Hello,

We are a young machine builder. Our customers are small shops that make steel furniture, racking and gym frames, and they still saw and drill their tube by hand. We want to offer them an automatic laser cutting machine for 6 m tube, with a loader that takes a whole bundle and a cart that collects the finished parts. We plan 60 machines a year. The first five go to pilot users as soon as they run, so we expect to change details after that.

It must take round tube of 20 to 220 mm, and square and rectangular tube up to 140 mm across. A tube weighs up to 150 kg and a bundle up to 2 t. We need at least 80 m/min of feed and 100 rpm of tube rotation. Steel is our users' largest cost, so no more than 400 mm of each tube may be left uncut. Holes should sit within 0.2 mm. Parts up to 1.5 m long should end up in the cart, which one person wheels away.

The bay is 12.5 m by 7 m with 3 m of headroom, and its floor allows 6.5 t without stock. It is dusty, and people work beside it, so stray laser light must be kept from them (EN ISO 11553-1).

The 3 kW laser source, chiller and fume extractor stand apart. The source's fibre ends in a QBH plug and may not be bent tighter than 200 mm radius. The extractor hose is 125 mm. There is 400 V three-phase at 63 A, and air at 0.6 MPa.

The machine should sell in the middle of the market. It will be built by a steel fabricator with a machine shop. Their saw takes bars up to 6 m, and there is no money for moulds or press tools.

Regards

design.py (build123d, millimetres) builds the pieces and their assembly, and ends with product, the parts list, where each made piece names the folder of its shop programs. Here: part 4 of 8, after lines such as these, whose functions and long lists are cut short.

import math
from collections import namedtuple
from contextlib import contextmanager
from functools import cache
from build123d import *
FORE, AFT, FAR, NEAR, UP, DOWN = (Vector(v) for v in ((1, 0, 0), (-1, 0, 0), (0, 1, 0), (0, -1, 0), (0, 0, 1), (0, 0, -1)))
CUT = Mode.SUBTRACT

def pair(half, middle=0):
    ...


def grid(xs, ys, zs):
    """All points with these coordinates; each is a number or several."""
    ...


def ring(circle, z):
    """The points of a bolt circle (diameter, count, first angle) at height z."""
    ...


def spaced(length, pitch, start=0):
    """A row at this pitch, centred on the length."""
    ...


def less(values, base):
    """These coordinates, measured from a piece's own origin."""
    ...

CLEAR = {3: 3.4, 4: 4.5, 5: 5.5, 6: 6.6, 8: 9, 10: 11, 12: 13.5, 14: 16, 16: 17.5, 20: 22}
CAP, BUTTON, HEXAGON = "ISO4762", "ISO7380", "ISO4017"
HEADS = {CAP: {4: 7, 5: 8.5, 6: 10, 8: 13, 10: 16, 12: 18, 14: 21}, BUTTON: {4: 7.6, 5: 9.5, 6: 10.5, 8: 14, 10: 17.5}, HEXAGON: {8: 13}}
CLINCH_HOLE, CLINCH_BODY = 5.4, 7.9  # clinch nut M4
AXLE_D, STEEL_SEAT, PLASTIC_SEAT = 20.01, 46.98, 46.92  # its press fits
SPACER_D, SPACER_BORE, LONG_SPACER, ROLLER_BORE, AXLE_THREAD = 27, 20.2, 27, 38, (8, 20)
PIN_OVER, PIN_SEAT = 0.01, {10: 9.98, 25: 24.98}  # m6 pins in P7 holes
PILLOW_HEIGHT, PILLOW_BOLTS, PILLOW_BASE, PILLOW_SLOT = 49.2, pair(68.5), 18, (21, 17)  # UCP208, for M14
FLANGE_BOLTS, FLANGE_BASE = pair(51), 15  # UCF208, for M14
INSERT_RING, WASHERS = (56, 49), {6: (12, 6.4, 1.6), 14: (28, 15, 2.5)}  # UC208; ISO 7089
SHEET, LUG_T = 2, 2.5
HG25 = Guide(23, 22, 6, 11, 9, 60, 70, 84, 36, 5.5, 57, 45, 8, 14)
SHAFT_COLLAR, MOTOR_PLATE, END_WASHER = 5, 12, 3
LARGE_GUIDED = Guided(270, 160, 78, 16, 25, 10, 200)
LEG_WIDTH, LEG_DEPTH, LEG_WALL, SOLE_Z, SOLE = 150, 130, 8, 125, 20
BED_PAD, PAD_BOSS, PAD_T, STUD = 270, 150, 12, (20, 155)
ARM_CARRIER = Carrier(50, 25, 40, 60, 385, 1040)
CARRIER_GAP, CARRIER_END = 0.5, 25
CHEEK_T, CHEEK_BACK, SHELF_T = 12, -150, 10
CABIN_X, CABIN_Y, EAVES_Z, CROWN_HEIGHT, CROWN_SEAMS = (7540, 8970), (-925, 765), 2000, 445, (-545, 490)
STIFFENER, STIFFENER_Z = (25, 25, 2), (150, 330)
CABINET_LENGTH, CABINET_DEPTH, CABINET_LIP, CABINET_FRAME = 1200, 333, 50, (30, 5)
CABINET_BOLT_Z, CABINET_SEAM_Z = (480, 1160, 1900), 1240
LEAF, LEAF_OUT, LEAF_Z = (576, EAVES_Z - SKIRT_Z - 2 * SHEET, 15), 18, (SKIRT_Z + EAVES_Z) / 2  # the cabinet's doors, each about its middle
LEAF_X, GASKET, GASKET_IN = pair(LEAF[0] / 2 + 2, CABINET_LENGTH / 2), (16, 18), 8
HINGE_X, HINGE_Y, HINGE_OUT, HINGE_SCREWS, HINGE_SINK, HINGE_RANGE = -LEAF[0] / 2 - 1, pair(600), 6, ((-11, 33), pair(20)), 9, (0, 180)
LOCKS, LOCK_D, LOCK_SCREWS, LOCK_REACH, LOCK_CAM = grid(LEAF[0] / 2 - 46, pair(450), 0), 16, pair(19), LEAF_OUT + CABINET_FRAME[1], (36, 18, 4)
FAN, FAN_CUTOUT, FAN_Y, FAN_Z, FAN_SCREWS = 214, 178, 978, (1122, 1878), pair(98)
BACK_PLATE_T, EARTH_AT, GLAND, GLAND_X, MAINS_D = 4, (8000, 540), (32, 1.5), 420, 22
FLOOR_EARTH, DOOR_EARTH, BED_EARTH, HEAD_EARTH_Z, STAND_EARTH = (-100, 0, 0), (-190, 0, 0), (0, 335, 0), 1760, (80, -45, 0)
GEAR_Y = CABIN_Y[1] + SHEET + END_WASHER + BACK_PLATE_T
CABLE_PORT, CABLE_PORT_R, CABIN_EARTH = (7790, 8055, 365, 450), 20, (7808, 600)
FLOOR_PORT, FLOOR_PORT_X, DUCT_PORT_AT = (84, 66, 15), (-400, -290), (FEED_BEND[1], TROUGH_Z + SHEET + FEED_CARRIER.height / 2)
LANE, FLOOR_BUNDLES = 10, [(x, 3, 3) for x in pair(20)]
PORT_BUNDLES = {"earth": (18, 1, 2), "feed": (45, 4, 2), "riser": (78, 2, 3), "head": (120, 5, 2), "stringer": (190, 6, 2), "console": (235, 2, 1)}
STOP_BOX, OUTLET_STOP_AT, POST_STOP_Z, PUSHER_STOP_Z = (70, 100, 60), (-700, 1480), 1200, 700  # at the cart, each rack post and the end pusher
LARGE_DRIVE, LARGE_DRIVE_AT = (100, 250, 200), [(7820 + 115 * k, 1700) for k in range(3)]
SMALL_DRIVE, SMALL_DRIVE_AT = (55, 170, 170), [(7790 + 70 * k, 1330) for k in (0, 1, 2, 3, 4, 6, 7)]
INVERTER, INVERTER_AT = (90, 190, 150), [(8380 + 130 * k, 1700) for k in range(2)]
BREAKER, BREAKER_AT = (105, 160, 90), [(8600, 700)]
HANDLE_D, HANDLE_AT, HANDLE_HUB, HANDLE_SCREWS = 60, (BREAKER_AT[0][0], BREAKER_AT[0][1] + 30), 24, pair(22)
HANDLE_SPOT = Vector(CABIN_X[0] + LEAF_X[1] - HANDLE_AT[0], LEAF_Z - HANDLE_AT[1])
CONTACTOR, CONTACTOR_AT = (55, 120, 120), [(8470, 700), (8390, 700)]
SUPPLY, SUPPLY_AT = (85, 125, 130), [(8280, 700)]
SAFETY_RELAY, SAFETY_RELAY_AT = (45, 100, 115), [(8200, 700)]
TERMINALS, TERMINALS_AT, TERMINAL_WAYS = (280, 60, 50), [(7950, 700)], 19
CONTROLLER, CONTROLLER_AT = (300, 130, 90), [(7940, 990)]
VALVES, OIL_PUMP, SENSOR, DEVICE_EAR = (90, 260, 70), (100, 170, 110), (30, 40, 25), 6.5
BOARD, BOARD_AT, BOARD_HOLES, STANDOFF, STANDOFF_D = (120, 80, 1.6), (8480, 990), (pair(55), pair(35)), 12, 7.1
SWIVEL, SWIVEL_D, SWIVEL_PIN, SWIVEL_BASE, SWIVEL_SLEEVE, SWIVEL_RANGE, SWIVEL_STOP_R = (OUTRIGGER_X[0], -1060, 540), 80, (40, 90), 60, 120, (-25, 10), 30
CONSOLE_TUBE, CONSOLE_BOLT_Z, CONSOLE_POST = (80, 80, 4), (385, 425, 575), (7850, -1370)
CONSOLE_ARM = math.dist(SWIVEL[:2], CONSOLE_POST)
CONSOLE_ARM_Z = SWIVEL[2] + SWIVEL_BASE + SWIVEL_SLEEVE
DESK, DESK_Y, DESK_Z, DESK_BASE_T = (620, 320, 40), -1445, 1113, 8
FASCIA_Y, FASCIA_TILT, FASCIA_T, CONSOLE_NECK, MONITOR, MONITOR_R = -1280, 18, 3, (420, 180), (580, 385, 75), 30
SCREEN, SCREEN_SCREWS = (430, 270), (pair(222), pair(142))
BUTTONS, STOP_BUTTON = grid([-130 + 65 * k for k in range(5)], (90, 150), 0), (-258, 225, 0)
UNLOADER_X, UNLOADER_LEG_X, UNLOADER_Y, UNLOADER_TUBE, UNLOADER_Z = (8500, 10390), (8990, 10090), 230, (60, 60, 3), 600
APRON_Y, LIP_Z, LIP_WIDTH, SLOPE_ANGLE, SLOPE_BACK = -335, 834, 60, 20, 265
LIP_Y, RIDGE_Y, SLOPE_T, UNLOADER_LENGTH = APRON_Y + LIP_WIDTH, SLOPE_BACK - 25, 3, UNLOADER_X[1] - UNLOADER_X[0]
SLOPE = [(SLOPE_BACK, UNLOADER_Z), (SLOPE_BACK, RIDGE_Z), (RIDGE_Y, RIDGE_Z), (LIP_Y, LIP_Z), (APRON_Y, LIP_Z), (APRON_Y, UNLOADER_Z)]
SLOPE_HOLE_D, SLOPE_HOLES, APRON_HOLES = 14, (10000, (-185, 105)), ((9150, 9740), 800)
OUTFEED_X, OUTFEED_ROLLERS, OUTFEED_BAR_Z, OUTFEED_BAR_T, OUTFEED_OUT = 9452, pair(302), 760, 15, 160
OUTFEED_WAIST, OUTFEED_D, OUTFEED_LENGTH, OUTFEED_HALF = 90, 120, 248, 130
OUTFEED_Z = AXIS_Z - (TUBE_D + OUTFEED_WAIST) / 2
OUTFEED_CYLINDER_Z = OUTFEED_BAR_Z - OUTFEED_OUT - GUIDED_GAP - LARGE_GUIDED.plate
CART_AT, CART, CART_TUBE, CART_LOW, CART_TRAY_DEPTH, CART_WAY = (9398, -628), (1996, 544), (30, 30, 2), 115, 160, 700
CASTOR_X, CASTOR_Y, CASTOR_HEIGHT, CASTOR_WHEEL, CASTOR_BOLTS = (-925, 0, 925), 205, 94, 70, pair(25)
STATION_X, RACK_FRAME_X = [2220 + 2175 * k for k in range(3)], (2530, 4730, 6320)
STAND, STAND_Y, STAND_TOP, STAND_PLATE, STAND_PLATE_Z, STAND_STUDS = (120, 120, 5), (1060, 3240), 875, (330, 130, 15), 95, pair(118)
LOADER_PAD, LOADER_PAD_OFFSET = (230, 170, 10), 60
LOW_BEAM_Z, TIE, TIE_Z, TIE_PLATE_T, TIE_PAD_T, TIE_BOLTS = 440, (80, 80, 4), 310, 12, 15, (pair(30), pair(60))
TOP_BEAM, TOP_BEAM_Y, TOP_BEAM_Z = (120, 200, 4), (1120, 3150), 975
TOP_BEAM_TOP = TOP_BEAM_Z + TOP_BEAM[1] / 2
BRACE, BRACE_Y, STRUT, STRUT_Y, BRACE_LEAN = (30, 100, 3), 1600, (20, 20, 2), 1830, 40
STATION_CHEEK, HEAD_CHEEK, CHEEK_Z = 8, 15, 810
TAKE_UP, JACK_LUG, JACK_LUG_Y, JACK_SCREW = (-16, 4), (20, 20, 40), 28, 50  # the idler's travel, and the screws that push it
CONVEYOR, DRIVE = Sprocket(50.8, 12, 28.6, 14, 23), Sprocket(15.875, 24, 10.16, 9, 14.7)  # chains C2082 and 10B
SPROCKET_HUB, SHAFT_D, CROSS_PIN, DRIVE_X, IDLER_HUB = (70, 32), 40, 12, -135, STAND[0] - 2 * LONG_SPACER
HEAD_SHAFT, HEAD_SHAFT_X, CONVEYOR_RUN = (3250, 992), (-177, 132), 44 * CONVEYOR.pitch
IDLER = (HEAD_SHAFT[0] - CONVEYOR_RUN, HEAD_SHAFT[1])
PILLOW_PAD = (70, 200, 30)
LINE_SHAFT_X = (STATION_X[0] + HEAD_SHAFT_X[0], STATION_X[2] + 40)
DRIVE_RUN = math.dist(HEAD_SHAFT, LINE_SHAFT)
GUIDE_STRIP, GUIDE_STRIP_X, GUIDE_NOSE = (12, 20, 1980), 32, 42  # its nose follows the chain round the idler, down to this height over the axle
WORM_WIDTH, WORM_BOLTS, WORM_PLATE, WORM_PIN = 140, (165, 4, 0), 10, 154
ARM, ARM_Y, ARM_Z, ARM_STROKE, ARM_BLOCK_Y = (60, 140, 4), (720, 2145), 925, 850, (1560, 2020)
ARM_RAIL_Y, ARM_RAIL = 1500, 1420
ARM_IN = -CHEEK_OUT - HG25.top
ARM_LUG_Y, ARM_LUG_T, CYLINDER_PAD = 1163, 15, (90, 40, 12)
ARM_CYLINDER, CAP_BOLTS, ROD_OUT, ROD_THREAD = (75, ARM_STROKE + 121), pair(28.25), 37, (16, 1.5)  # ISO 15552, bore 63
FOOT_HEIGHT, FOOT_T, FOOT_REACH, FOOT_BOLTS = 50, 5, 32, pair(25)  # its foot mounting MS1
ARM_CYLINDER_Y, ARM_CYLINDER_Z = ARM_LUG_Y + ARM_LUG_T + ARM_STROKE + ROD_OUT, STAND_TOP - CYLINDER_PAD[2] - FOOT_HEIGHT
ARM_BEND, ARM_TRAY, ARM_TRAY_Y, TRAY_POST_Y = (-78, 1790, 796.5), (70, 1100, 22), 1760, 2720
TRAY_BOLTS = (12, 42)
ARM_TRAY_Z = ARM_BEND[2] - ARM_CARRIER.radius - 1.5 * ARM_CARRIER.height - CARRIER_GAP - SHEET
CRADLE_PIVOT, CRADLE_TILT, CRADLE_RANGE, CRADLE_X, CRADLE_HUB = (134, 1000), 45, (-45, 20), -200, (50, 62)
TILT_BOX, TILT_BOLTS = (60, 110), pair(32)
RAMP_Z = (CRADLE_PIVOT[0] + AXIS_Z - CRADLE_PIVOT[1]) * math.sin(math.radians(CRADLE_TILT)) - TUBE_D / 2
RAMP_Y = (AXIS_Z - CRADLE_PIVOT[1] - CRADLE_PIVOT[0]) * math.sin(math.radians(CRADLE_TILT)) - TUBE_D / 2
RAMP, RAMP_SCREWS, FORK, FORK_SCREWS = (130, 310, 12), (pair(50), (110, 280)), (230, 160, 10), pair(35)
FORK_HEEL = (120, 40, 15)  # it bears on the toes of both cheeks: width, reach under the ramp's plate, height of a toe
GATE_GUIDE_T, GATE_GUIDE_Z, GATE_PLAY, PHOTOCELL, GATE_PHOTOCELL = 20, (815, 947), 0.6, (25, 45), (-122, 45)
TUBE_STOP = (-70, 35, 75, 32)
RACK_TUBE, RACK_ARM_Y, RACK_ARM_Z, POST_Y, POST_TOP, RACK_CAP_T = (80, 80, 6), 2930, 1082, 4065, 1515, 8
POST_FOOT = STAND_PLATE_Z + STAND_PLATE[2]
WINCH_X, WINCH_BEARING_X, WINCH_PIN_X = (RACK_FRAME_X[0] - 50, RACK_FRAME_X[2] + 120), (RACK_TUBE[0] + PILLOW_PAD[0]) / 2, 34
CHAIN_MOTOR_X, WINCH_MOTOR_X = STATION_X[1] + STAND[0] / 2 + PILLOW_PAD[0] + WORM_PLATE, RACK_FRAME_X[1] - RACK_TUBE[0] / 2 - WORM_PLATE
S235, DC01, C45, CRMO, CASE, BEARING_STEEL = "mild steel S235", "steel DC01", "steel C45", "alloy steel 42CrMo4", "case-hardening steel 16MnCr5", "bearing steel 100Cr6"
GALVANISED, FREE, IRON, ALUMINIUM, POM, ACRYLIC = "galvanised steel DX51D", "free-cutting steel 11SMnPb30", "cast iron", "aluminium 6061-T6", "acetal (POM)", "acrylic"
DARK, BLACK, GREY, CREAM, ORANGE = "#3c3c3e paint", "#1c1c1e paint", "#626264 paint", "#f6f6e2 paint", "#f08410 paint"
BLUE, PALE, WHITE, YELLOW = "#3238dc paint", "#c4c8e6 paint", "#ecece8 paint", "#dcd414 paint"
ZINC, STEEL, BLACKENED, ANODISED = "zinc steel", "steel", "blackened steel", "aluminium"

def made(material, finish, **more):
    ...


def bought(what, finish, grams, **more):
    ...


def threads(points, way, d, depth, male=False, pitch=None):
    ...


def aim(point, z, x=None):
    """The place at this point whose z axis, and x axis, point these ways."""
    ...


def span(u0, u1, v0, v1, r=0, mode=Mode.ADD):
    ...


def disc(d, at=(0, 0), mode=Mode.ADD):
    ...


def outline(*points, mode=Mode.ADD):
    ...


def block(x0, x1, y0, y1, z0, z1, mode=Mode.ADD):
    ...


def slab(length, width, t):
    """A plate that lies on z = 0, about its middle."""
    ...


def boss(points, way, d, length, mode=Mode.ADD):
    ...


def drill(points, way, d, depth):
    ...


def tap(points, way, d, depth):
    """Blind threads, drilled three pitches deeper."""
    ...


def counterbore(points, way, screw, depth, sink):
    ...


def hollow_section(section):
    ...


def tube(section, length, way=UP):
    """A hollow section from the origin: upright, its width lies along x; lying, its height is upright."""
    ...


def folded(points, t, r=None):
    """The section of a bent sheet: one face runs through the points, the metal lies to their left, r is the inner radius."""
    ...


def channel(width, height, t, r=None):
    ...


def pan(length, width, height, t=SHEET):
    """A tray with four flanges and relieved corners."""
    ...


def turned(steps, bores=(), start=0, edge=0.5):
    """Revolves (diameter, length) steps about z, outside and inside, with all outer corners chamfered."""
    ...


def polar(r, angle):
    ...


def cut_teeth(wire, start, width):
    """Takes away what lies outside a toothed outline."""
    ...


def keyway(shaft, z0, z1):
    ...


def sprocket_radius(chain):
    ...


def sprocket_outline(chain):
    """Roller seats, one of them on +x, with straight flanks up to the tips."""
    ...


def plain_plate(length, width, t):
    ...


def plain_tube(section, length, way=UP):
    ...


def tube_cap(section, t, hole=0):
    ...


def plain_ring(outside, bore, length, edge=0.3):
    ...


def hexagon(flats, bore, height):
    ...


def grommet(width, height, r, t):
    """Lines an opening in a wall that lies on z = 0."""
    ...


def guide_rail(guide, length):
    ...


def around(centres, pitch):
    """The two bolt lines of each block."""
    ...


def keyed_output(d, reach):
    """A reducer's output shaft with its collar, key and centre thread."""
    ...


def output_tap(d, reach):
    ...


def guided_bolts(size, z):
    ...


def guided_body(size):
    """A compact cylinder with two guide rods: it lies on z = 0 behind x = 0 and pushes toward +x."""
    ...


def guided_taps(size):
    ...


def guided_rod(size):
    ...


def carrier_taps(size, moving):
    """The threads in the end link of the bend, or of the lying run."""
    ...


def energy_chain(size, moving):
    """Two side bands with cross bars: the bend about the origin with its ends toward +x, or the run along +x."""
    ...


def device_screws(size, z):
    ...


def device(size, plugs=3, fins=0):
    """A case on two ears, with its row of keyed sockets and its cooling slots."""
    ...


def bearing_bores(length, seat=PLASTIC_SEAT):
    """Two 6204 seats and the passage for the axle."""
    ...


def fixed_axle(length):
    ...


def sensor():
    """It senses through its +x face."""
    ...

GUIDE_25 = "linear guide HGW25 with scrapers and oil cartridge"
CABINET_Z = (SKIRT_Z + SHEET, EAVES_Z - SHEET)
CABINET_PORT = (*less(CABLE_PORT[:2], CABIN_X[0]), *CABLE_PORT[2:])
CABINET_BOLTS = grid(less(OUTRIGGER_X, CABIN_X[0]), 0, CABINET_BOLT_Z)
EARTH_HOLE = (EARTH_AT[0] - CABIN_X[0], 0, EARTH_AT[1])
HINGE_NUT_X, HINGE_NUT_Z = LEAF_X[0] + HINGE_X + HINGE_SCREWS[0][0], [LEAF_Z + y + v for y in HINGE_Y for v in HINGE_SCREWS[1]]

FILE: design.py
@made(DC01, CREAM)
def make_cabinet_shell():
    with BuildPart() as shell:
        section = folded([(0, 0), (CABINET_LENGTH, 0), (CABINET_LENGTH, CABINET_DEPTH), (CABINET_LENGTH - CABINET_LIP, CABINET_DEPTH)], SHEET)
        extrude(Pos(0, 0, CABINET_Z[0]) * section, CABINET_Z[1] - CABINET_Z[0], dir=UP)
        with BuildSketch(Plane.XZ):
            span(*CABINET_PORT, CABLE_PORT_R)
        extrude(amount=-SHEET, mode=CUT)
        drill(CABINET_BOLTS, FAR, CLEAR[8], SHEET)
        drill(grid(CABINET_LENGTH - HINGE_NUT_X, CABINET_DEPTH, HINGE_NUT_Z), NEAR, CLINCH_HOLE, SHEET)
    return shell.part


def cabinet_side(low, high, fan_z):
    fan_y = FAN_Y - CABIN_Y[1]
    with BuildPart() as side:
        extrude(Pos(0, 0, low) * folded([(CABINET_LIP, CABINET_DEPTH), (0, CABINET_DEPTH), (0, SHEET)], SHEET), high - low, dir=UP)
        block(0, SHEET, *pair(FAN_CUTOUT / 2, fan_y), *pair(FAN_CUTOUT / 2, fan_z), CUT)
        drill(grid(0, less(FAN_SCREWS, -fan_y), less(FAN_SCREWS, -fan_z)), FORE, CLINCH_HOLE, SHEET)
        drill(grid(HINGE_NUT_X, CABINET_DEPTH, [z for z in HINGE_NUT_Z if low < z < high]), NEAR, CLINCH_HOLE, SHEET)
    return side.part


@made(DC01, CREAM)
def make_cabinet_lower_side():
    return cabinet_side(CABINET_Z[0], CABINET_SEAM_Z, FAN_Z[0])


@made(DC01, CREAM)
def make_cabinet_upper_side():
    return cabinet_side(CABINET_SEAM_Z, CABINET_Z[1], FAN_Z[1])

@made(DC01, CREAM)
def make_cabinet_roof():
    return plain_plate(CABINET_LENGTH, CABINET_DEPTH, SHEET)


@made(DC01, CREAM)
def make_cabinet_floor():
    with BuildPart() as floor:
        with BuildSketch():
            Rectangle(CABINET_LENGTH, CABINET_DEPTH)
            for x in FLOOR_PORT_X:  # the cables to loader, gas valve and laser source leave here
                span(*pair(FLOOR_PORT[0] / 2, x), *pair(FLOOR_PORT[1] / 2), FLOOR_PORT[2], CUT)
            disc(6, FLOOR_EARTH, CUT)
            disc(GLAND[0] + 0.5, (GLAND_X, 0), CUT)
        extrude(amount=SHEET)
    return floor.part


def entry_plate(width, height, r, t, bundles):
    """A grommet that is shut by a membrane; it is pierced for each cable, and closes on it."""
    with BuildPart() as plate:
        add(grommet(width, height, r, t))
        with BuildSketch():
            RectangleRounded(width - 2, height - 2, r - 1)
            for x, columns, rows in bundles:
                with Locations((x, 0)), GridLocations(LANE, LANE, columns, rows):
                    Circle(LANE / 2 - 1, mode=CUT)
        extrude(amount=t)
    return plate.part


@bought("membrane cable entry plate IP54 for an opening of 265 x 85", "black rubber", 110, material="rubber EPDM")
def make_port_grommet():
    width, height = CABLE_PORT[1] - CABLE_PORT[0], CABLE_PORT[3] - CABLE_PORT[2]
    return entry_plate(width, height, CABLE_PORT_R, 2 * SHEET, [(x - width / 2, *lanes) for x, *lanes in PORT_BUNDLES.values()])


@bought("membrane cable entry plate IP54 for an opening of 84 x 66", "black rubber", 16, material="rubber EPDM")
def make_floor_grommet():
    return entry_plate(*FLOOR_PORT, SHEET, FLOOR_BUNDLES)


@bought("cable gland M32 x 1.5 with strain relief", "grey plastic", 45, threads=threads([(0, 0, 0)], UP, GLAND[0], 12, True, GLAND[1]))
def make_cable_gland():
    with BuildPart() as gland:
        turned([(38, 24), (42, 8), (GLAND[0], 12)], MAINS_D + 0.4, -32, 1)
    return gland.part


@bought("gland lock nut M32 x 1.5", "grey plastic", 8, threads=threads([(0, 0, 0)], UP, GLAND[0], 7, pitch=GLAND[1]))
def make_gland_nut():
    return hexagon(41, GLAND[0], 7)


@made(S235, CREAM)
def make_cabinet_mullion():
    """With sill and head, it completes the seat of both doors' gaskets."""
    (land, t), half = CABINET_FRAME, CABINET_LENGTH / 2 - CABINET_LIP
    with BuildPart() as mullion:
        with BuildSketch(Plane.XZ):
            span(-half, half, *CABINET_Z)
            for x in pair(half + land):
                span(*pair(half, x), CABINET_Z[0] + land, CABINET_Z[1] - land, 10, CUT)
        extrude(amount=t)
    return mullion.part


LEAF_HINGE_SCREWS = grid(HINGE_X + HINGE_SCREWS[0][1], around(HINGE_Y, 2 * HINGE_SCREWS[1][1]), SHEET)
LEAF_HANDLE_SCREWS = [HANDLE_SPOT + Vector(x, 0, SHEET) for x in HANDLE_SCREWS]


def cabinet_door(switch):
    """Its outer face is z = 0, its hinges are at -x."""
    with BuildPart() as door:
        pan(*LEAF)
        drill(LEAF_HINGE_SCREWS + LEAF_HANDLE_SCREWS * switch, DOWN, CLINCH_HOLE, SHEET)
        drill(LOCKS, UP, LOCK_D + 1, SHEET)
        drill([(x, y + v, 0) for x, y, _ in LOCKS for v in LOCK_SCREWS], UP, CLEAR[4], SHEET)
        drill([DOOR_EARTH], UP, 6, SHEET)
        if switch:
            drill([HANDLE_SPOT], UP, HANDLE_HUB + 1, SHEET)
    return door.part


@made(DC01, CREAM)
def make_cabinet_door():
    return cabinet_door(False)


@made(DC01, CREAM)
def make_mains_door():
    return cabinet_door(True)


@bought("self-adhesive hollow door seal 16 x 18, joined to a frame", "black rubber", 420, material="rubber EPDM")
def make_door_gasket():
    with BuildPart() as gasket:
        with BuildSketch():
            RectangleRounded(*less(LEAF[:2], 2 * GASKET_IN), GASKET[0] + 2)
            RectangleRounded(*less(LEAF[:2], 2 * (GASKET_IN + GASKET[0])), 2, mode=CUT)
        extrude(amount=GASKET[1])
    return gasket.part


CABINET_HINGE = "screw-on cabinet hinge, 180 degrees, for a door that stands 18 proud"


@bought(CABINET_HINGE, CREAM, 120)
def make_hinge_foot():
    base = -HINGE_OUT - LEAF_OUT
    with BuildPart() as foot:
        block(-17, -2, base, -4, -37, 37)
        for z in pair(34):
            block(-17, -9, -4, HINGE_OUT, *pair(3, z))  # stops for the open door
        boss([(0, 0, -30)], UP, 11, 60)
        drill([(0, 0, -15)], UP, 14, 30)
        boss([(0, 0, -15)], UP, 5, 30)
        counterbore(grid(HINGE_SCREWS[0][0], -4, HINGE_SCREWS[1]), NEAR, 4, -4 - base, HINGE_SINK)
    return foot.part


@bought(CABINET_HINGE, CREAM, 70)
def make_hinge_leaf():
    with BuildPart() as leaf:
        boss([(0, 0, -14.98)], UP, 11, 29.96)
        block(0, 8, -HINGE_OUT, -2, -14.98, 14.98)
        block(7, 42, -HINGE_OUT, -2, -30, 30)
        drill([(0, 0, -15)], UP, 5.04, 30)
        drill(grid(HINGE_SCREWS[0][1], -2, HINGE_SCREWS[1]), NEAR, CLEAR[4], HINGE_OUT)
    return leaf.part


CAM_LOCK, LOCK_TAPS = "flanged quarter-turn cabinet lock for a square key, IP65, with detent", (grid(0, LOCK_SCREWS, SHEET), UP, 4, 12)


@bought(CAM_LOCK, "chrome", 70, threads=threads(*LOCK_TAPS))
def make_lock_housing():
    with BuildPart() as housing:
        with BuildSketch(Plane.XY.offset(SHEET)):
            RectangleRounded(26, 50, 10)
        extrude(amount=LOCK_REACH - SHEET - 1)
        drill([(0, 0, 0)], UP, LOCK_D + 0.04, LOCK_REACH)
        drill([(0, 0, 7.98)], UP, LOCK_D + 4.04, 4.04)
        drill(*LOCK_TAPS)
    return housing.part


@bought(CAM_LOCK, "chrome", 50)
def make_lock_tongue():
    reach, width, t = LOCK_CAM
    with BuildPart() as tongue:
        turned([(LOCK_D, 8), (LOCK_D + 4, 4), (LOCK_D, LOCK_REACH - 12)], edge=0)
        with BuildSketch(Plane.XY.offset(LOCK_REACH)):
            span(-width / 2, reach, *pair(width / 2), 6)
        extrude(amount=t)
        with BuildSketch(Plane.YZ.offset(reach)):  # ramps that draw the door onto its gasket
            for y in pair(width / 2):
                outline((y, LOCK_REACH), (y, LOCK_REACH + t - 1), (y / 3, LOCK_REACH))
        extrude(amount=width / 2 - reach, mode=CUT)
        block(-4, 4, -4, 4, 0, 7, CUT)
    return tongue.part


@bought("filter fan 230 V 19 W", "#2c2c30 plastic", 900)
def make_filter_fan():
    with BuildPart() as fan:
        slab(FAN, FAN, 8)
        block(*pair(FAN_CUTOUT / 2 - 1), *pair(FAN_CUTOUT / 2 - 1), -70, 0)
        drill([(0, 0, 0)], DOWN, 165, 70)
        with GridLocations(58, 17, 3, 10):
            Box(52, 8, 16, mode=CUT)
        drill(grid(FAN_SCREWS, FAN_SCREWS, 0), UP, CLEAR[4], 8)
    return fan.part


@bought("bus servo drive 3 kW 400 V, 12 A rated, 30 A peak, with braking resistor, dynamic brake and safe torque off", "#303236 plastic", 2700)
def make_large_servo_drive():
    return device(LARGE_DRIVE, 3, 8)


@bought("bus servo drive 750 W 230 V, 5.5 A rated, 17 A peak, safe torque off", "#303236 plastic", 1100)
def make_small_servo_drive():
    return device(SMALL_DRIVE, 3, 5)


@bought("inverter 1.5 kW 400 V 4 A with brake output, encoder input and torque limit", "#8a8e92 plastic", 1500)
def make_inverter():
    return device(INVERTER, 3, 7)


@bought("main switch and circuit breaker 400 V 63 A with shaft for a door handle", "#d8d8d4 plastic", 1400)
def make_main_breaker():
    with BuildPart() as breaker:
        add(device(BREAKER))
        boss([(0, HANDLE_AT[1] - BREAKER_AT[0][1], 0)], UP, 10, CABIN_Y[1] + CABINET_DEPTH + LEAF_OUT - 8 - GEAR_Y)
    return breaker.part


@bought("door-coupling handle IP65, which holds the door shut while it stands at on", "#c81818 plastic", 90)
def make_breaker_handle():
    with BuildPart() as handle:
        turned([(HANDLE_D, 8), (HANDLE_HUB, 18)], start=-8, edge=1)
        block(-6, 6, -26, 26, -30, -8)
        drill([(0, 0, 18)], DOWN, 16, 14)
        drill(grid(HANDLE_SCREWS, 0, 0), DOWN, CLEAR[4], 8)
    return handle.part


@bought("safety contactor 400 V 65 A, coil 24 V", "#8a8e92 plastic", 900)
def make_contactor():
    return device(CONTACTOR)


@bought("power supply 400 V to 24 V 20 A with fuses", ANODISED, 1500)
def make_power_supply():
    return device(SUPPLY, 3, 7)


@bought("two-channel safety relay 24 V with instant and 0.5 s delayed contacts", "#e0c818 plastic", 300)
def make_safety_relay():
    return device(SAFETY_RELAY)


@bought("terminal strip 400 V with fuses and earth bar", "#9a9a96 plastic", 900)
def make_terminal_strip():
    return device(TERMINALS, TERMINAL_WAYS)


@bought("bus tube-cutting controller 24 V with capacitive height control, 32 inputs and 32 outputs", "#303236 plastic", 1900)
def make_motion_controller():
    return device(CONTROLLER, 9, 14)


SWITCHGEAR = [(make_large_servo_drive, LARGE_DRIVE, LARGE_DRIVE_AT), (make_small_servo_drive, SMALL_DRIVE, SMALL_DRIVE_AT), (make_inverter, INVERTER, INVERTER_AT),
              (make_main_breaker, BREAKER, BREAKER_AT), (make_contactor, CONTACTOR, CONTACTOR_AT), (make_power_supply, SUPPLY, SUPPLY_AT),
              (make_safety_relay, SAFETY_RELAY, SAFETY_RELAY_AT), (make_terminal_strip, TERMINALS, TERMINALS_AT),
              (make_motion_controller, CONTROLLER, CONTROLLER_AT)]


@made(GALVANISED, ZINC)
def make_back_plate():
    with BuildPart() as plate:
        block(190, CABINET_LENGTH - 60, 0, BACK_PLATE_T, CABINET_BOLT_Z[0] - 20, CABINET_BOLT_Z[2] + 20)
        drill(CABINET_BOLTS, FAR, CLEAR[8], BACK_PLATE_T)
        drill([(x - CABIN_X[0], 0, z + v) for _, size, spots in SWITCHGEAR for x, z in spots for _, v, _ in device_screws(size, 0)], FAR, 4, BACK_PLATE_T)
        drill([(BOARD_AT[0] - CABIN_X[0] + u, 0, BOARD_AT[1] + v) for u, v, _ in grid(*BOARD_HOLES, 0)], FAR, STANDOFF_D, BACK_PLATE_T)
        drill([EARTH_HOLE], FAR, 6, BACK_PLATE_T)
    return plate.part


@bought("STUD M6x16", ZINC, 3.5)
def make_earth_stud():
    return plain_ring(6, 0, 16, 0)


@bought("toothed lock washer DIN 6798 M6", ZINC, 0.4)
def make_lock_washer():
    return plain_ring(11, *WASHERS[6][1:], 0)


@bought("earth ring lug 10 mm2 for M6", "copper", 9)
def make_earth_lug():
    with BuildPart() as lug:
        turned([(13, LUG_T)], CLEAR[6], edge=0)
        block(5, 14, -4, 4, 0, LUG_T)
        boss([(12, 0, 4.2)], FORE, 8, 14)
    return lug.part


@bought(f"STANDOFF M4x{STANDOFF}", ZINC, 0.6)
def make_standoff():
    return plain_ring(STANDOFF_D, 4, STANDOFF, 0)


@made("FR4", "green")
def make_brake_board():
    """Switches the 24 V holding brakes of the head lift, the two supports and the three cradles"""
    with BuildPart() as board:
        slab(*BOARD)
        drill(grid(*BOARD_HOLES, 0), UP, 4.3, BOARD[2])
    return board.part


# ======== Console

@made(S235, CREAM)
def make_console_wall_plate():
    with BuildPart() as plate:
        with BuildSketch(Plane.XZ):
            span(-48, 48, -20, CONSOLE_BOLT_Z[2] - CONSOLE_BOLT_Z[0] + 20, 8)
        extrude(amount=10)
        drill(grid(0, 0, less(CONSOLE_BOLT_Z, CONSOLE_BOLT_Z[0])), NEAR, CLEAR[8], 10)
    return plate.part


@made(S235, CREAM)
def make_console_stub():
    return plain_tube(CONSOLE_TUBE, CABIN_Y[0] - 10 - SWIVEL[1] + SWIVEL_D / 2, FAR)


@made(S235, CREAM)
def make_console_arm():
    length = round(CONSOLE_ARM) + SWIVEL_D
    with BuildPart() as arm:
        tube(CONSOLE_TUBE, length, FORE)
        drill([(length - SWIVEL_D, -CONSOLE_TUBE[0] / 2, 0)], FAR, 20, CONSOLE_TUBE[2])
    return arm.part


@made(S235, CREAM)
def make_console_post():
    return plain_tube(CONSOLE_TUBE, DESK_Z - DESK_BASE_T - CONSOLE_ARM_Z - CONSOLE_TUBE[1])


@made(S235, CREAM)
def make_console_cap():
    return tube_cap(CONSOLE_TUBE, 3, 4)


@made(S235, CREAM)
def make_swivel_pin():
    with BuildPart() as pin:
        turned([(SWIVEL_D, SWIVEL_BASE), (SWIVEL_PIN[0] - 0.1, SWIVEL_PIN[1])], edge=1)
        drill([(SWIVEL_STOP_R, 0, SWIVEL_BASE)], DOWN, PIN_SEAT[10], SWIVEL_BASE)
    return pin.part


SWIVEL_NOTCH = [side * 5 - SWIVEL_STOP_R * math.sin(math.radians(a)) for side, a in zip((-1, 1), reversed(SWIVEL_RANGE))]


@made(S235, CREAM)
def make_swivel_sleeve():
    with BuildPart() as sleeve:
        turned([(SWIVEL_D, SWIVEL_SLEEVE)], SWIVEL_PIN[0], edge=1)
        block(0, SWIVEL_D, *SWIVEL_NOTCH, 0, 12, CUT)
    return sleeve.part


@made(S235, CREAM)
def make_desk_base():
    with BuildPart() as base:
        with BuildSketch():
            span(*pair(CONSOLE_NECK[0] / 2), DESK_Y - DESK[1] / 2 - CONSOLE_POST[1], FASCIA_Y + 85 - CONSOLE_POST[1], 5)
            span(-160, 160, -195, -75, 25, CUT)
        extrude(amount=-DESK_BASE_T)
    return base.part


@made(DC01, CREAM)
def make_keyboard_desk():
    with BuildPart() as desk:
        pan(*DESK)
    return desk.part


@made(S235, CREAM)
def make_console_cheek():
    up, back = polar(1, math.radians(90 - FASCIA_TILT)), polar(1, math.radians(-FASCIA_TILT))
    with BuildPart() as cheek:
        with BuildSketch(Plane.YZ):
            outline((0, 0), (MONITOR[2] / back.X, 0), up * CONSOLE_NECK[1] + back * MONITOR[2], up * CONSOLE_NECK[1])
        extrude(amount=2, both=True)
    return cheek.part


SCREEN_Y = CONSOLE_NECK[1] + MONITOR[1] / 2


@made(DC01, CREAM)
def make_console_fascia():
    with BuildPart() as fascia:
        with BuildSketch():
            span(*pair(CONSOLE_NECK[0] / 2), 0, SCREEN_Y)
            span(*pair(MONITOR[0] / 2), *pair(MONITOR[1] / 2, SCREEN_Y), MONITOR_R)
            span(*pair(SCREEN[0] / 2), *pair(SCREEN[1] / 2, SCREEN_Y), mode=CUT)
        extrude(amount=FASCIA_T)
        drill(grid(SCREEN_SCREWS[0], less(SCREEN_SCREWS[1], -SCREEN_Y), 0), UP, CLINCH_HOLE, FASCIA_T)
        drill([*BUTTONS, STOP_BUTTON], UP, 16, FASCIA_T)  # M16 x 1
    return fascia.part


@made(DC01, ORANGE)
def make_monitor_rim():
    width, height, depth = MONITOR
    with BuildPart() as rim:
        extrude(folded([(0, -height / 2), (width / 2, -height / 2), (width / 2, height / 2), (0, height / 2)], SHEET, MONITOR_R - SHEET), depth, dir=DOWN)
    return rim.part


@made(DC01, CREAM)
def make_monitor_back():
    with BuildPart() as back:
        with BuildSketch():
            RectangleRounded(*MONITOR[:2], MONITOR_R)
            disc(50, (0, -150), CUT)  # cable way
            with GridLocations(30, 0, 10, 1):
                SlotOverall(120, 6, rotation=90, mode=CUT)
        extrude(amount=-SHEET)
    return back.part


@bought("19 inch panel computer 24 V with touch screen", "#b9bca6 plastic", 5200)
def make_panel_computer():
    with BuildPart() as screen:
        slab(SCREEN[0] + 28, SCREEN[1] + 28, 4)
        block(*pair(SCREEN[0] / 2 - 1), *pair(SCREEN[1] / 2 - 1), -45, 0)
        block(*pair(SCREEN[0] / 2 - 25), *pair(SCREEN[1] / 2 - 20), 2, 4, CUT)
        drill(grid(*SCREEN_SCREWS, 0), UP, CLEAR[4], 4)
    return screen.part


BUTTON_THREAD = threads([(0, 0, 0)], DOWN, 16, 10, True, 1)


@bought("push button M16 24 V", "#404040 plastic", 20, threads=BUTTON_THREAD)
def make_push_button():
    with BuildPart() as button:
        turned([(14, 20), (16, 10), (22, 3), (15, 3)], start=-30)
    return button.part


@bought("emergency stop button M16, two channels", "#c81818 plastic", 40, threads=BUTTON_THREAD)
def make_stop_button():
    with BuildPart() as button:
        turned([(14, 20), (16, 10), (20, 9), (30, 10)], start=-30, edge=1)
    return button.part


@bought("emergency stop station IP65 with red mushroom head, two channels, M12 plug", "#e0c818 plastic", 250)
def make_stop_box():
    with BuildPart() as station:
        with Locations((0, STOP_BOX[1] / 4, STOP_BOX[2])):
            for z, d, length in ((8, 28, 16), (23, 40, 14)):
                with Locations((0, 0, z)):
                    Cylinder(d / 2, length)
        fillet(station.edges().filter_by(GeomType.CIRCLE).sort_by(Axis.Z)[-1], 5)
        add(device(STOP_BOX, 1))
    return station.part


# ======== Unloader and collecting cart

@made(S235, BLACK)
def make_unloader_leg():
    return plain_tube(UNLOADER_TUBE, UNLOADER_Z - POST_FOOT)


@made(S235, BLACK)
def make_unloader_rail():
    return plain_tube(UNLOADER_TUBE, UNLOADER_LENGTH - 2 * RACK_CAP_T, FORE)


@made(S235, BLACK)
def make_unloader_cap():
    return tube_cap(UNLOADER_TUBE, RACK_CAP_T, 8)


@made(S235, BLACK)
def make_unloader_tie():
    return plain_tube(UNLOADER_TUBE, 2 * UNLOADER_Y - UNLOADER_TUBE[0], FAR)


@made(S235, BLACK)
def make_post_sole():
    return tube_cap(RACK_TUBE, SOLE, 20)


@made(DC01, DARK)
def make_slope():
    """From the lip up to the ridge, with an opening for each outfeed roller."""
    slant = 1 / math.cos(math.radians(SLOPE_ANGLE))
    with BuildPart() as slope:
        with BuildSketch():
            span(0, UNLOADER_LENGTH, 0, (RIDGE_Y - LIP_Y) * slant - SLOPE_T * math.tan(math.radians(SLOPE_ANGLE)))
            for x in OUTFEED_ROLLERS:
                span(*pair(82, OUTFEED_X + x - UNLOADER_X[0]), *pair(OUTFEED_HALF + 34, -LIP_Y * slant), 5, CUT)
            for y in SLOPE_HOLES[1]:
                disc(SLOPE_HOLE_D, (SLOPE_HOLES[0] - UNLOADER_X[0], (y - LIP_Y) * slant), CUT)
        extrude(amount=-SLOPE_T)
    return slope.part


def slope_side(points, holes=()):
    with BuildPart() as side:
        extrude(Plane.YZ * folded(points, SLOPE_T), UNLOADER_LENGTH, dir=FORE)
        if holes:
            drill(holes, FAR, SLOPE_HOLE_D, SLOPE_T)
    return side.part


@made(DC01, DARK)
def make_slope_back():
    return slope_side(SLOPE[:3])


@made(DC01, DARK)
def make_slope_apron():
    return slope_side(SLOPE[3:], grid(less(APRON_HOLES[0], UNLOADER_X[0]), APRON_Y, APRON_HOLES[1]))


@made(DC01, DARK)
def make_slope_end():
    with BuildPart() as end:
        with BuildSketch(Plane.YZ):
            outline(*SLOPE)
        extrude(amount=SLOPE_T)
        drill(grid(0, pair(UNLOADER_Y), UNLOADER_Z + UNLOADER_TUBE[1] / 2), FORE, CLEAR[10], SLOPE_T)
    return end.part


@made(S235, BLACK)
def make_outfeed_plate():
    with BuildPart() as plate:
        block(-LARGE_GUIDED.length, UNLOADER_Z + UNLOADER_TUBE[1] - OUTFEED_CYLINDER_Z, *pair(UNLOADER_Y - UNLOADER_TUBE[0] / 2), -12, 0)
        block(0, LARGE_GUIDED.stroke, *pair(LARGE_GUIDED.width / 2 + 5), -12, 0, CUT)
        drill(guided_bolts(LARGE_GUIDED, 0), DOWN, LARGE_GUIDED.screw, 12)
    return plate.part


LARGE_CYLINDER = "guided air cylinder 63 x 200 with adjustable end stop, position sensor and rod lock"


@bought(LARGE_CYLINDER, WHITE, 7000)
def make_large_cylinder():
    return guided_body(LARGE_GUIDED)


@bought(LARGE_CYLINDER, STEEL, 4000, threads=threads(*guided_taps(LARGE_GUIDED)))
def make_large_cylinder_rod():
    return guided_rod(LARGE_GUIDED)


@made(S235, GREY)
def make_outfeed_bar():
    with BuildPart() as bar:
        with BuildSketch():
            span(*OUTFEED_ROLLERS, -70, 70)
            for x in OUTFEED_ROLLERS:
                span(*pair(75, x), *pair(OUTFEED_HALF + CHEEK_T))
        extrude(amount=OUTFEED_BAR_T)
        drill([(0, y, 0) for _, y, _ in guided_taps(LARGE_GUIDED)[0]], UP, CLEAR[10], OUTFEED_BAR_T)
    return bar.part


@made(S235, "#8c8c8e paint")
def make_outfeed_cheek():
    foot = OUTFEED_BAR_Z + OUTFEED_BAR_T - OUTFEED_Z
    with BuildPart() as cheek:
        with BuildSketch(Plane.XZ):
            disc(84)
            outline((-75, foot), (75, foot), (41, 0), (-41, 0))
            disc(CLEAR[8], mode=CUT)
            disc(30, (0, -55), CUT)
        extrude(amount=CHEEK_T / 2, both=True)
    return cheek.part


OUTFEED_HOLLOW = [(OUTFEED_D / 2, -100), (OUTFEED_WAIST / 2, -25), (OUTFEED_WAIST / 2, 25), (OUTFEED_D / 2, 100)]


@made(POM, "#6c6c6e plastic")
def make_outfeed_roller():
    with BuildPart() as roller:
        turned([(OUTFEED_D, OUTFEED_LENGTH)], bearing_bores(OUTFEED_LENGTH), -OUTFEED_LENGTH / 2)
        with BuildSketch(Plane.XZ):
            outline(*OUTFEED_HOLLOW, (OUTFEED_D, 0))
        revolve(axis=Axis.Z, mode=CUT)
    return roller.part


@made(C45, BLACKENED)
def make_outfeed_axle():
    return fixed_axle(2 * OUTFEED_HALF)


@made(S235, BLACK)
def make_cart_rail():
    return plain_tube(CART_TUBE, CART[0], FORE)


@made(S235, BLACK)
def make_cart_bar():
    return plain_tube(CART_TUBE, CART[1] - 2 * CART_TUBE[0], FAR)


@made(DC01, "#505052 paint")
def make_cart_tray():
    with BuildPart() as tray:
        pan(*less(CART, 2 * CART_TUBE[0]), CART_TRAY_DEPTH)
    return tray.part


@made(S235, BLACK)
def make_castor_plate():
    with BuildPart() as plate:
        slab(140, 140, 6)
        drill(grid(CASTOR_BOLTS, CASTOR_BOLTS, 0), UP, 6, 6)
    return plate.part


@bought("castor 70 with brake, 100 kg", BLACK, 520)
def make_castor():
    top = CASTOR_HEIGHT - CASTOR_WHEEL / 2
    with BuildPart() as fork:
        block(-35, 35, -35, 35, top - 4, top)
        boss([(0, 0, top)], DOWN, 52, 20)
        for y in pair(16.5):
            block(-16, 16, *pair(2, y), -12, top - 10)
        boss([(0, -20, 0)], FAR, 10, 40)
        boss([(0, -13.5, 0)], FAR, CASTOR_WHEEL, 27)
        drill(grid(CASTOR_BOLTS, CASTOR_BOLTS, top), DOWN, CLEAR[6], 4)
    return fork.part


# ======== Loader stations

@made(S235, BLACK)
def make_loader_pad():
    with BuildPart() as pad:
        with BuildSketch():
            span(*pair(LOADER_PAD[0] / 2, LOADER_PAD_OFFSET), *pair(LOADER_PAD[1] / 2), 8)
            disc(STUD[0] + 0.4, mode=CUT)
            disc(18, (2 * LOADER_PAD_OFFSET + 15, 0), CUT)  # M16 floor anchor
        extrude(amount=LOADER_PAD[2])
    return pad.part


@made(S235, BLUE)
def make_stand_plate():
    with BuildPart() as plate:
        with BuildSketch():
            RectangleRounded(*STAND_PLATE[:2], 8)
        extrude(amount=STAND_PLATE[2])
        drill(grid(STAND_STUDS, 0, 0), UP, CLEAR[20], STAND_PLATE[2])
        drill([STAND_EARTH], UP, 6, STAND_PLATE[2])
    return plate.part


@made(S235, BLUE)
def make_stand():
    return plain_tube(STAND, STAND_TOP - POST_FOOT)


@made(S235, BLUE)
def make_low_beam():
    with BuildPart() as beam:
        tube(STAND, STAND_Y[1] - STAND_Y[0] - STAND[1], FAR)
        drill(grid(-STAND[0] / 2, TRAY_POST_Y - STAND_Y[0] - STAND[1] / 2, TRAY_BOLTS), FORE, 5, STAND[2])
    return beam.part


@made(S235, BLUE)
def make_top_beam():
    """The chain's rollers run on it, and return inside it."""
    return plain_tube(TOP_BEAM, TOP_BEAM_Y[1] - TOP_BEAM_Y[0], FAR)


BRACE_LENGTH = (STAND_TOP - LOW_BEAM_Z - STAND[1] / 2) / math.cos(math.radians(BRACE_LEAN))


def leaning(section):
    level = Plane.XY.rotated((-BRACE_LEAN, 0, 0))
    with BuildPart() as brace:
        extrude(Pos(0, 0, -100) * hollow_section(section), BRACE_LENGTH + 200)
        split(bisect_by=level)
        split(bisect_by=Plane((0, 0, BRACE_LENGTH), z_dir=level.z_dir), keep=Keep.BOTTOM)
    return brace.part


@made(S235, BLUE)
def make_station_brace():
    return leaning(BRACE)


@made(S235, BLUE)
def make_station_strut():
    return leaning(STRUT)


@made(S235, BLUE)
def make_head_cheek():
    _, z = HEAD_SHAFT
    with BuildPart() as cheek:
        with BuildSketch(Plane.YZ):
            span(-225, 75, CHEEK_Z - z, TOP_BEAM_TOP - z, 15)
            disc(SHAFT_D + 10, mode=CUT)
        extrude(amount=HEAD_CHEEK)
        drill(grid(0, FLANGE_BOLTS, FLANGE_BOLTS), FORE, 14, HEAD_CHEEK)
        drill([(0, GATE_PHOTOCELL[0] + v, GATE_PHOTOCELL[1]) for _, v, _ in device_screws(SENSOR, 0)], FORE, 4, HEAD_CHEEK)
    return cheek.part


@made(S235, BLUE)
def make_tail_cheek():
    with BuildPart() as cheek:
        with BuildSketch(Plane.YZ):
            span(-95, 195, STAND_TOP - IDLER[1], TOP_BEAM_TOP - IDLER[1], 15)
            span(-95, TOP_BEAM_Y[0] - IDLER[0], CHEEK_Z - IDLER[1], 0, 15)
            with Locations((sum(TAKE_UP) / 2, 0)):
                SlotCenterToCenter(TAKE_UP[1] - TAKE_UP[0], CLEAR[8], mode=CUT)
        extrude(amount=STATION_CHEEK)
        drill([(0, PHOTOCELL[0] + v, PHOTOCELL[1]) for _, v, _ in device_screws(SENSOR, 0)], FORE, 4, STATION_CHEEK)
    return cheek.part


@made(S235, BLUE)
def make_tube_stop():
    start, end, height, lean = TUBE_STOP
    crest = end - height * math.tan(math.radians(lean))
    with BuildPart() as stop:
        with BuildSketch(Plane.YZ):
            outline((start, 0), (end, 0), (crest, height), (crest - 15, height))
        extrude(amount=STATION_CHEEK)
    return stop.part


@made(S235, BLUE)
def make_jack_lug():
    with BuildPart() as lug:
        Box(*JACK_LUG)
        drill([(0, -JACK_LUG[1] / 2, 0)], FAR, 8, JACK_LUG[1])
    return lug.part


@bought("diffuse photoelectric switch 24 V PNP, range 100 mm, with M12 plug", "#2a6fb0 plastic", 70)
def make_tube_sensor():
    return sensor()


@made(S235, BLUE)
def make_arm_rail_pad():
    with BuildPart() as pad:
        block(0, ARM_RAIL, -20, 20, -STATION_CHEEK, 0)
        drill(grid(spaced(ARM_RAIL, HG25.pitch), 0, 0), DOWN, HG25.screw, STATION_CHEEK)
    return pad.part


@made(S235, BLUE)
def make_cylinder_pad():
    with BuildPart() as pad:
        slab(*CYLINDER_PAD)
        drill(grid(FOOT_BOLTS, 0, 0), UP, 8, CYLINDER_PAD[2])
    return pad.part


@made(S235, BLUE)
def make_pillow_pad():
    width, length, t = PILLOW_PAD
    with BuildPart() as pad:
        block(*pair(length / 2), -t, 0, *pair(width / 2))
        drill(grid(PILLOW_BOLTS, 0, 0), NEAR, 14, t)
    return pad.part


@made(S235, "#b8b4aa paint")
def make_tray_post():
    with BuildPart() as post:
        tube(STIFFENER, ARM_TRAY_Z - LOW_BEAM_Z)
        drill(grid(-STIFFENER[0] / 2, 0, TRAY_BOLTS), FORE, 11, STIFFENER[2])  # for the driver
        drill(grid(STIFFENER[0] / 2, 0, TRAY_BOLTS), AFT, CLEAR[5], STIFFENER[2])
    return post.part


@made(DC01, "#b8b4aa paint")
def make_arm_chain_tray():
    width, length, wall = ARM_TRAY
    with BuildPart() as tray:
        extrude(Plane.XZ * channel(width, wall, SHEET), length, dir=FAR)
        drill(grid(pair(ARM_CARRIER.width / 4), ARM_BEND[1] + ARM_CARRIER.run - CARRIER_END - ARM_TRAY_Y, 0), UP, CLEAR[6], SHEET)
    return tray.part


@bought("energy chain 25 x 50, R40", "black plastic", 400, threads=threads(*carrier_taps(ARM_CARRIER, True)))
def make_arm_chain_bend():
    return energy_chain(ARM_CARRIER, True)


@bought("energy chain 25 x 50, R40", "black plastic", 700, threads=threads(*carrier_taps(ARM_CARRIER, False)))
def make_arm_chain_run():
    return energy_chain(ARM_CARRIER, False)


@made(S235, "#18a0e0 paint")
def make_guide_strip():
    width, height, length = GUIDE_STRIP
    start, r = IDLER[0] - TOP_BEAM_Y[0], TOP_BEAM_TOP - IDLER[1]
    with BuildPart() as strip:
        with BuildSketch(Plane.YZ):
            disc(2 * (r + height), (start, -r))
            disc(2 * r, (start, -r), CUT)
            span(start - 2 * r, start, GUIDE_NOSE - r, r, mode=Mode.INTERSECT)
            span(start, length, 0, height)
        extrude(amount=width / 2, both=True)
    return strip.part


BEARING_UNIT = "ball bearing unit with insert UC208: UCF208 as flange bearing, UCP208 as pillow block"
INSERT_TAP = ([(0, INSERT_RING[0] / 2, INSERT_RING[1] - 5.5)], NEAR, 8, (INSERT_RING[0] - SHAFT_D) / 2)


@bought(BEARING_UNIT, STEEL, 400, threads=threads(*INSERT_TAP))
def make_insert_ring():
    with BuildPart() as part:
        turned([INSERT_RING], SHAFT_D, edge=0.3)
        drill(*INSERT_TAP[:3], INSERT_RING[0] / 2)
    return part.part


@bought(BEARING_UNIT, "#1c9048 paint", 1500)
def make_flange_bearing():
    with BuildPart() as housing:
        with BuildSketch():
            RectangleRounded(130, 130, 14)
        extrude(amount=FLANGE_BASE)
        turned([(100, 36)], edge=3)
        drill([(0, 0, 0)], UP, INSERT_RING[0] + 0.04, 36)
        drill(grid(FLANGE_BOLTS, FLANGE_BOLTS, 0), UP, CLEAR[14], FLANGE_BASE)
    return housing.part


@bought(BEARING_UNIT, "#1c9048 paint", 1600)
def make_pillow_block():
    with BuildPart() as housing:
        with BuildSketch():
            disc(96)
            disc(INSERT_RING[0] + 0.04, mode=CUT)
        extrude(amount=19, both=True)
        block(-92, 92, -PILLOW_HEIGHT, PILLOW_BASE - PILLOW_HEIGHT, -27, 27)
        with BuildSketch(Plane.XZ), Locations(*grid(PILLOW_BOLTS, 0, 0)):
            SlotOverall(*PILLOW_SLOT)
        extrude(amount=PILLOW_HEIGHT, mode=CUT)
    return housing.part


def pinned_shaft(ends, pins):
    """Bright bar along z, with its cross holes along x."""
    with BuildPart() as shaft:
        boss([(0, 0, 0)], UP, SHAFT_D, ends[1] - ends[0])
        drill(grid(-SHAFT_D / 2, 0, less(pins, ends[0])), FORE, CROSS_PIN, SHAFT_D)
    return shaft.part


def hub_pin(chain):
    return -(chain.width + SPROCKET_HUB[1]) / 2


LINE_PINS = [*(x + DRIVE_X + hub_pin(DRIVE) for x in STATION_X), CHAIN_MOTOR_X + WORM_PIN]

WINCH_PINS = [*(x + WINCH_PIN_X for x in RACK_FRAME_X), WINCH_MOTOR_X - WORM_PIN]


@made(C45, "#d8d6d0 paint")
def make_line_shaft():
    return pinned_shaft(LINE_SHAFT_X, LINE_PINS)


@made(C45, ZINC)
def make_head_shaft():
    return pinned_shaft(HEAD_SHAFT_X, [DRIVE_X + hub_pin(DRIVE), hub_pin(CONVEYOR)])


@made(C45, "#d8d6d0 paint")
def make_winch_shaft():
    return pinned_shaft(WINCH_X, WINCH_PINS)


def sprocket_blank(chain):
    return round(2 * sprocket_radius(chain) + 0.6 * chain.roller)


def pinned_sprocket(chain, teeth):
    with BuildPart() as wheel:
        turned([SPROCKET_HUB, (sprocket_blank(chain), chain.width)], SHAFT_D + 0.04, -chain.width / 2 - SPROCKET_HUB[1])
        if teeth:
            cut_teeth(sprocket_outline(chain), -chain.width / 2, chain.width)
            drill([(-SPROCKET_HUB[0] / 2, 0, hub_pin(chain))], FORE, CROSS_PIN, SPROCKET_HUB[0])
    return wheel.part


@made(C45, BLACKENED)
def make_head_sprocket(teeth=True):
    return pinned_sprocket(CONVEYOR, teeth)


@made(C45, ZINC)
def make_drive_sprocket(teeth=True):
    return pinned_sprocket(DRIVE, teeth)


@made(C45, BLACKENED)
def make_idler_sprocket(teeth=True):
    hub = (SPROCKET_HUB[0], (IDLER_HUB - CONVEYOR.width) / 2)
    with BuildPart() as wheel:
        turned([hub, (sprocket_blank(CONVEYOR), CONVEYOR.width), hub], bearing_bores(IDLER_HUB, STEEL_SEAT), -IDLER_HUB / 2)
        if teeth:
            cut_teeth(sprocket_outline(CONVEYOR), -CONVEYOR.width / 2, CONVEYOR.width)
    return wheel.part


@made(C45, BLACKENED)
def make_idler_axle():
    return fixed_axle(STAND[0])


@made(FREE, ZINC)
def make_long_spacer():
    return plain_ring(SPACER_D, SPACER_BORE, LONG_SPACER)


def roller_chain(chain, run):
    """A loop of inner and outer links round a wheel at the origin and one at x = -run."""
    r, step = sprocket_radius(chain), 2 * math.pi / chain.teeth
    first = [polar(r, k * step) for k in range(-(chain.teeth // 4), chain.teeth // 4 + 1)]
    second = [polar(r, k * step) - FORE * run for k in range(chain.teeth // 4, chain.teeth - chain.teeth // 4 + 1)]
    count = round(run / chain.pitch)
    rollers = [*first, *(first[-1] + AFT * (run * k / count) for k in range(1, count)), *second, *(second[-1] + FORE * (run * k / count) for k in range(1, count))]
    links = [aim((a + b) / 2, UP, b - a) for a, b in zip(rollers, rollers[1:] + rollers[:1])]
    inner, plate = chain.width / 2 + 0.5, round(chain.plate / 7, 1)
    with BuildPart() as loop:
        for k in (0, 1):
            with BuildSketch(Plane.XY.offset(inner + k * (plate + 0.3)), Plane.XY.offset(-inner - k * (plate + 0.3) - plate)), Locations(*links[k::2]):
                SlotCenterToCenter(chain.pitch, chain.plate)
        extrude(amount=plate)
        with Locations(*rollers):
            add(chain_roller(chain, inner, plate))
    return loop.part


def chain_roller(chain, inner, plate):
    pin = (chain.plate / 3, 2 * plate + 1.5)
    with BuildPart(mode=Mode.PRIVATE) as roller:
        turned([pin, (chain.roller, 2 * inner - 0.4), pin], start=0.2 - inner - pin[1], edge=0)
    return roller.part


@bought("conveyor chain C2082, 100 links", "#c8c020 paint", 12500)
def make_conveyor_chain():
    return roller_chain(CONVEYOR, CONVEYOR_RUN)


@bought("roller chain 10B-1, 84 links", BLACKENED, 1300)
def make_drive_chain():
    return roller_chain(DRIVE, DRIVE_RUN)


@made(S235, BLUE)
def make_gearmotor_plate():
    with BuildPart() as plate:
        with BuildSketch():
            span(-102, 102, -115, 102, 12)
            disc(SHAFT_D + 20, mode=CUT)
        extrude(amount=-WORM_PLATE)
        drill(ring(WORM_BOLTS, 0)[:3], DOWN, CLEAR[10], WORM_PLATE)
    return plate.part


WORM, WORM_TAPS = "brake motor 1.5 kW 400 V with multi-turn absolute encoder, worm gearbox 100:1 and hollow shaft", (ring(WORM_BOLTS, 0), UP, 10, 18)
WORM_ENCODER = (-480, -95, WORM_WIDTH / 2 + 14)


@bought(WORM, "#2a90c8 paint", 38000, threads=threads(*WORM_TAPS))
def make_gearmotor():
    worm = (-105, *WORM_ENCODER[1:])
    with BuildPart() as case:
        with BuildSketch():
            span(-105, 105, -150, 105, 25)
        extrude(amount=WORM_WIDTH)
        boss([worm], AFT, 110, 30)
        boss([Vector(worm) + AFT * 30], AFT, 160, 300)
        boss([WORM_ENCODER], FORE, 58, 45)
        block(-290, -190, *pair(45, worm[1]), worm[2], worm[2] + 125)  # terminal box
        drill([(0, 0, 0)], UP, 65.04, WORM_WIDTH)
        drill(*WORM_TAPS)
    return case.part


@bought(WORM, STEEL, 3800)
def make_gearmotor_hub():
    with BuildPart() as hub:
        turned([(65, WORM_WIDTH - 0.9), (SPROCKET_HUB[0], 28)], SHAFT_D + 0.04, 1)
        drill([(-SPROCKET_HUB[0] / 2, 0, WORM_PIN)], FORE, CROSS_PIN, SPROCKET_HUB[0])
    return hub.part


# ======== Transfer arms and gates

@bought(GUIDE_25, STEEL, 4550)
def make_arm_rail():
    return guide_rail(HG25, ARM_RAIL)


@made(S235, BLUE)
def make_transfer_arm():
    bolts = grid(ARM[0] / 2, less(around(ARM_BLOCK_Y, HG25.along), ARM_Y[0]), pair(HG25.across / 2))
    with BuildPart() as arm:
        tube(ARM, ARM_Y[1] - ARM_Y[0], FAR)
        drill(bolts, AFT, CLEAR[8], ARM[2])
        drill([(-x, y, z) for x, y, z in bolts], FORE, 15, ARM[2])  # for the driver
    return arm.part


@made(S235, BLUE)
def make_arm_cap():
    return tube_cap(ARM, 3, 40)


@made(S235, BLUE)
def make_arm_nose():
    root, (low, high) = ARM_Y[0] - CRADLE_PIVOT[0], pair(ARM[1] / 2 - 10, ARM_Z - CRADLE_PIVOT[1])
    with BuildPart() as nose:
        with BuildSketch(Plane.YZ):
            outline((-48, -48), (300, low), (root + 100, low), (root + 100, high), (root - 100, high), (200, 48), (-48, 48))
        extrude(amount=12)
        drill(grid(0, TILT_BOLTS, TILT_BOLTS), FORE, CLEAR[8], 12)
    return nose.part


@made(S235, BLUE)
def make_rod_lug():
    with BuildPart() as lug:
        with BuildSketch(Plane.XZ):
            span(ARM_IN - ARM[0] + 8, 17, -22, ARM_Z - ARM[1] / 2 - ARM_CYLINDER_Z, 2)
            span(-40, 30, 22, 60, 5, CUT)  # passes under the cylinder's foot
            disc(CLEAR[16], mode=CUT)
        extrude(amount=-ARM_LUG_T)
    return lug.part


@made(S235, BLUE)
def make_arm_chain_lug():
    with BuildPart() as lug:
        block(-75, ARM_CARRIER.width / 2, -90, 15, 0, 6)
        drill(grid(pair(ARM_CARRIER.width / 4), 0, 0), UP, CLEAR[6], 6)
    return lug.part


ARM_UNIT = "air cylinder ISO 15552, 63 x 850, with foot mountings MS1, position sensor and rod lock"


@bought("ISO4032 M16x1.5", ZINC, 34)
def make_rod_nut():
    return hexagon(24, ROD_THREAD[0], 14.8)


@bought(ARM_UNIT, WHITE, 6100)
def make_arm_cylinder():
    side, length = ARM_CYLINDER
    foot = Plane.YZ * folded([(0, CAP_BOLTS[1] - 10), (0, FOOT_HEIGHT), (-FOOT_REACH - 13, FOOT_HEIGHT)], FOOT_T)
    with BuildPart() as barrel:
        with BuildSketch(Plane.XZ):
            RectangleRounded(side, side, 9)
        extrude(amount=-length)
        drill([(0, 0, 0)], FAR, 20.04, length - 25)
        for y, out in ((0, NEAR), (length, FAR)):
            extrude(aim((0, y, 0), UP, UP.cross(out)) * foot, side / 2, both=True)
            boss(grid(CAP_BOLTS, y, CAP_BOLTS[1]), out, HEADS[CAP][8], FOOT_T + 8)
            drill(grid(FOOT_BOLTS, y + out.Y * FOOT_REACH, FOOT_HEIGHT), DOWN, CLEAR[8], FOOT_T)
    return barrel.part


@bought(ARM_UNIT, "chrome", 2700, threads=threads([(0, 0, 0)], DOWN, ROD_THREAD[0], 32, True, ROD_THREAD[1]))
def make_arm_cylinder_rod():
    with BuildPart() as rod:
        turned([(ROD_THREAD[0], 32), (20, ARM_STROKE + 130)], start=-32)
    return rod.part


TILT_UNIT, TILT_TAPS = "right-angle servo gearmotor 400 W 230 V, 200:1, 400 N m peak, with brake and absolute encoder", (grid(TILT_BOLTS, TILT_BOLTS, 0), UP, 8, 15)
TILT_SHAFT = (25, SHAFT_COLLAR + CRADLE_HUB[1] - 1)


@bought(TILT_UNIT, BLACK, 6300, threads=threads(*TILT_TAPS))
def make_tilt_motor():
    width, side = TILT_BOX
    with BuildPart() as case:
        slab(side, side, width)
        chamfer(case.edges().filter_by(Axis.Z), 22)  # clears the ramp that swings over it
        boss([(0, 0, width / 2)], FORE, 50, 300)
        block(130, 265, -29, 29, 1, width - 1)
        drill([(0, 0, width)], DOWN, TILT_SHAFT[0] + 10.04, 40)
        drill([(0, 0, width - 30)], DOWN, TILT_SHAFT[0] + 20.04, 10.04)
        drill(*TILT_TAPS)
    return case.part


@bought(TILT_UNIT, STEEL, 620, threads=threads(*output_tap(*TILT_SHAFT)))
def make_tilt_output():
    return keyed_output(*TILT_SHAFT)


@made(S235, YELLOW)
def make_cradle_hub():
    with BuildPart() as hub:
        turned([CRADLE_HUB], TILT_SHAFT[0])
        keyway(TILT_SHAFT[0], 0, CRADLE_HUB[1])
    return hub.part


@made(S235, YELLOW)
def make_cradle_cheek():
    top, (_, reach, toe) = RAMP_Z - 2 * RAMP[2], FORK_HEEL
    with BuildPart() as cheek:
        with BuildSketch(Plane.YZ):
            disc(80)
            outline((-33, -22), (14, -37), (RAMP_Y + RAMP[1] - 10, top - 45), (RAMP_Y + RAMP[1] - 10, top), (RAMP_Y + 25, top),
                    (RAMP_Y, top - reach + toe), (RAMP_Y, top - reach))
            disc(CRADLE_HUB[0] + 0.2, mode=CUT)
        extrude(amount=3, both=True)
    return cheek.part


@made(S235, YELLOW)
def make_cradle_plate():
    width, length, t = RAMP
    with BuildPart() as plate:
        block(*pair(width / 2), 0, length, 0, t)
        drill(grid(*RAMP_SCREWS, 0), UP, 6, t)
        tap(grid((0, *FORK_SCREWS), 0, t / 2), FAR, 6, 17)
    return plate.part
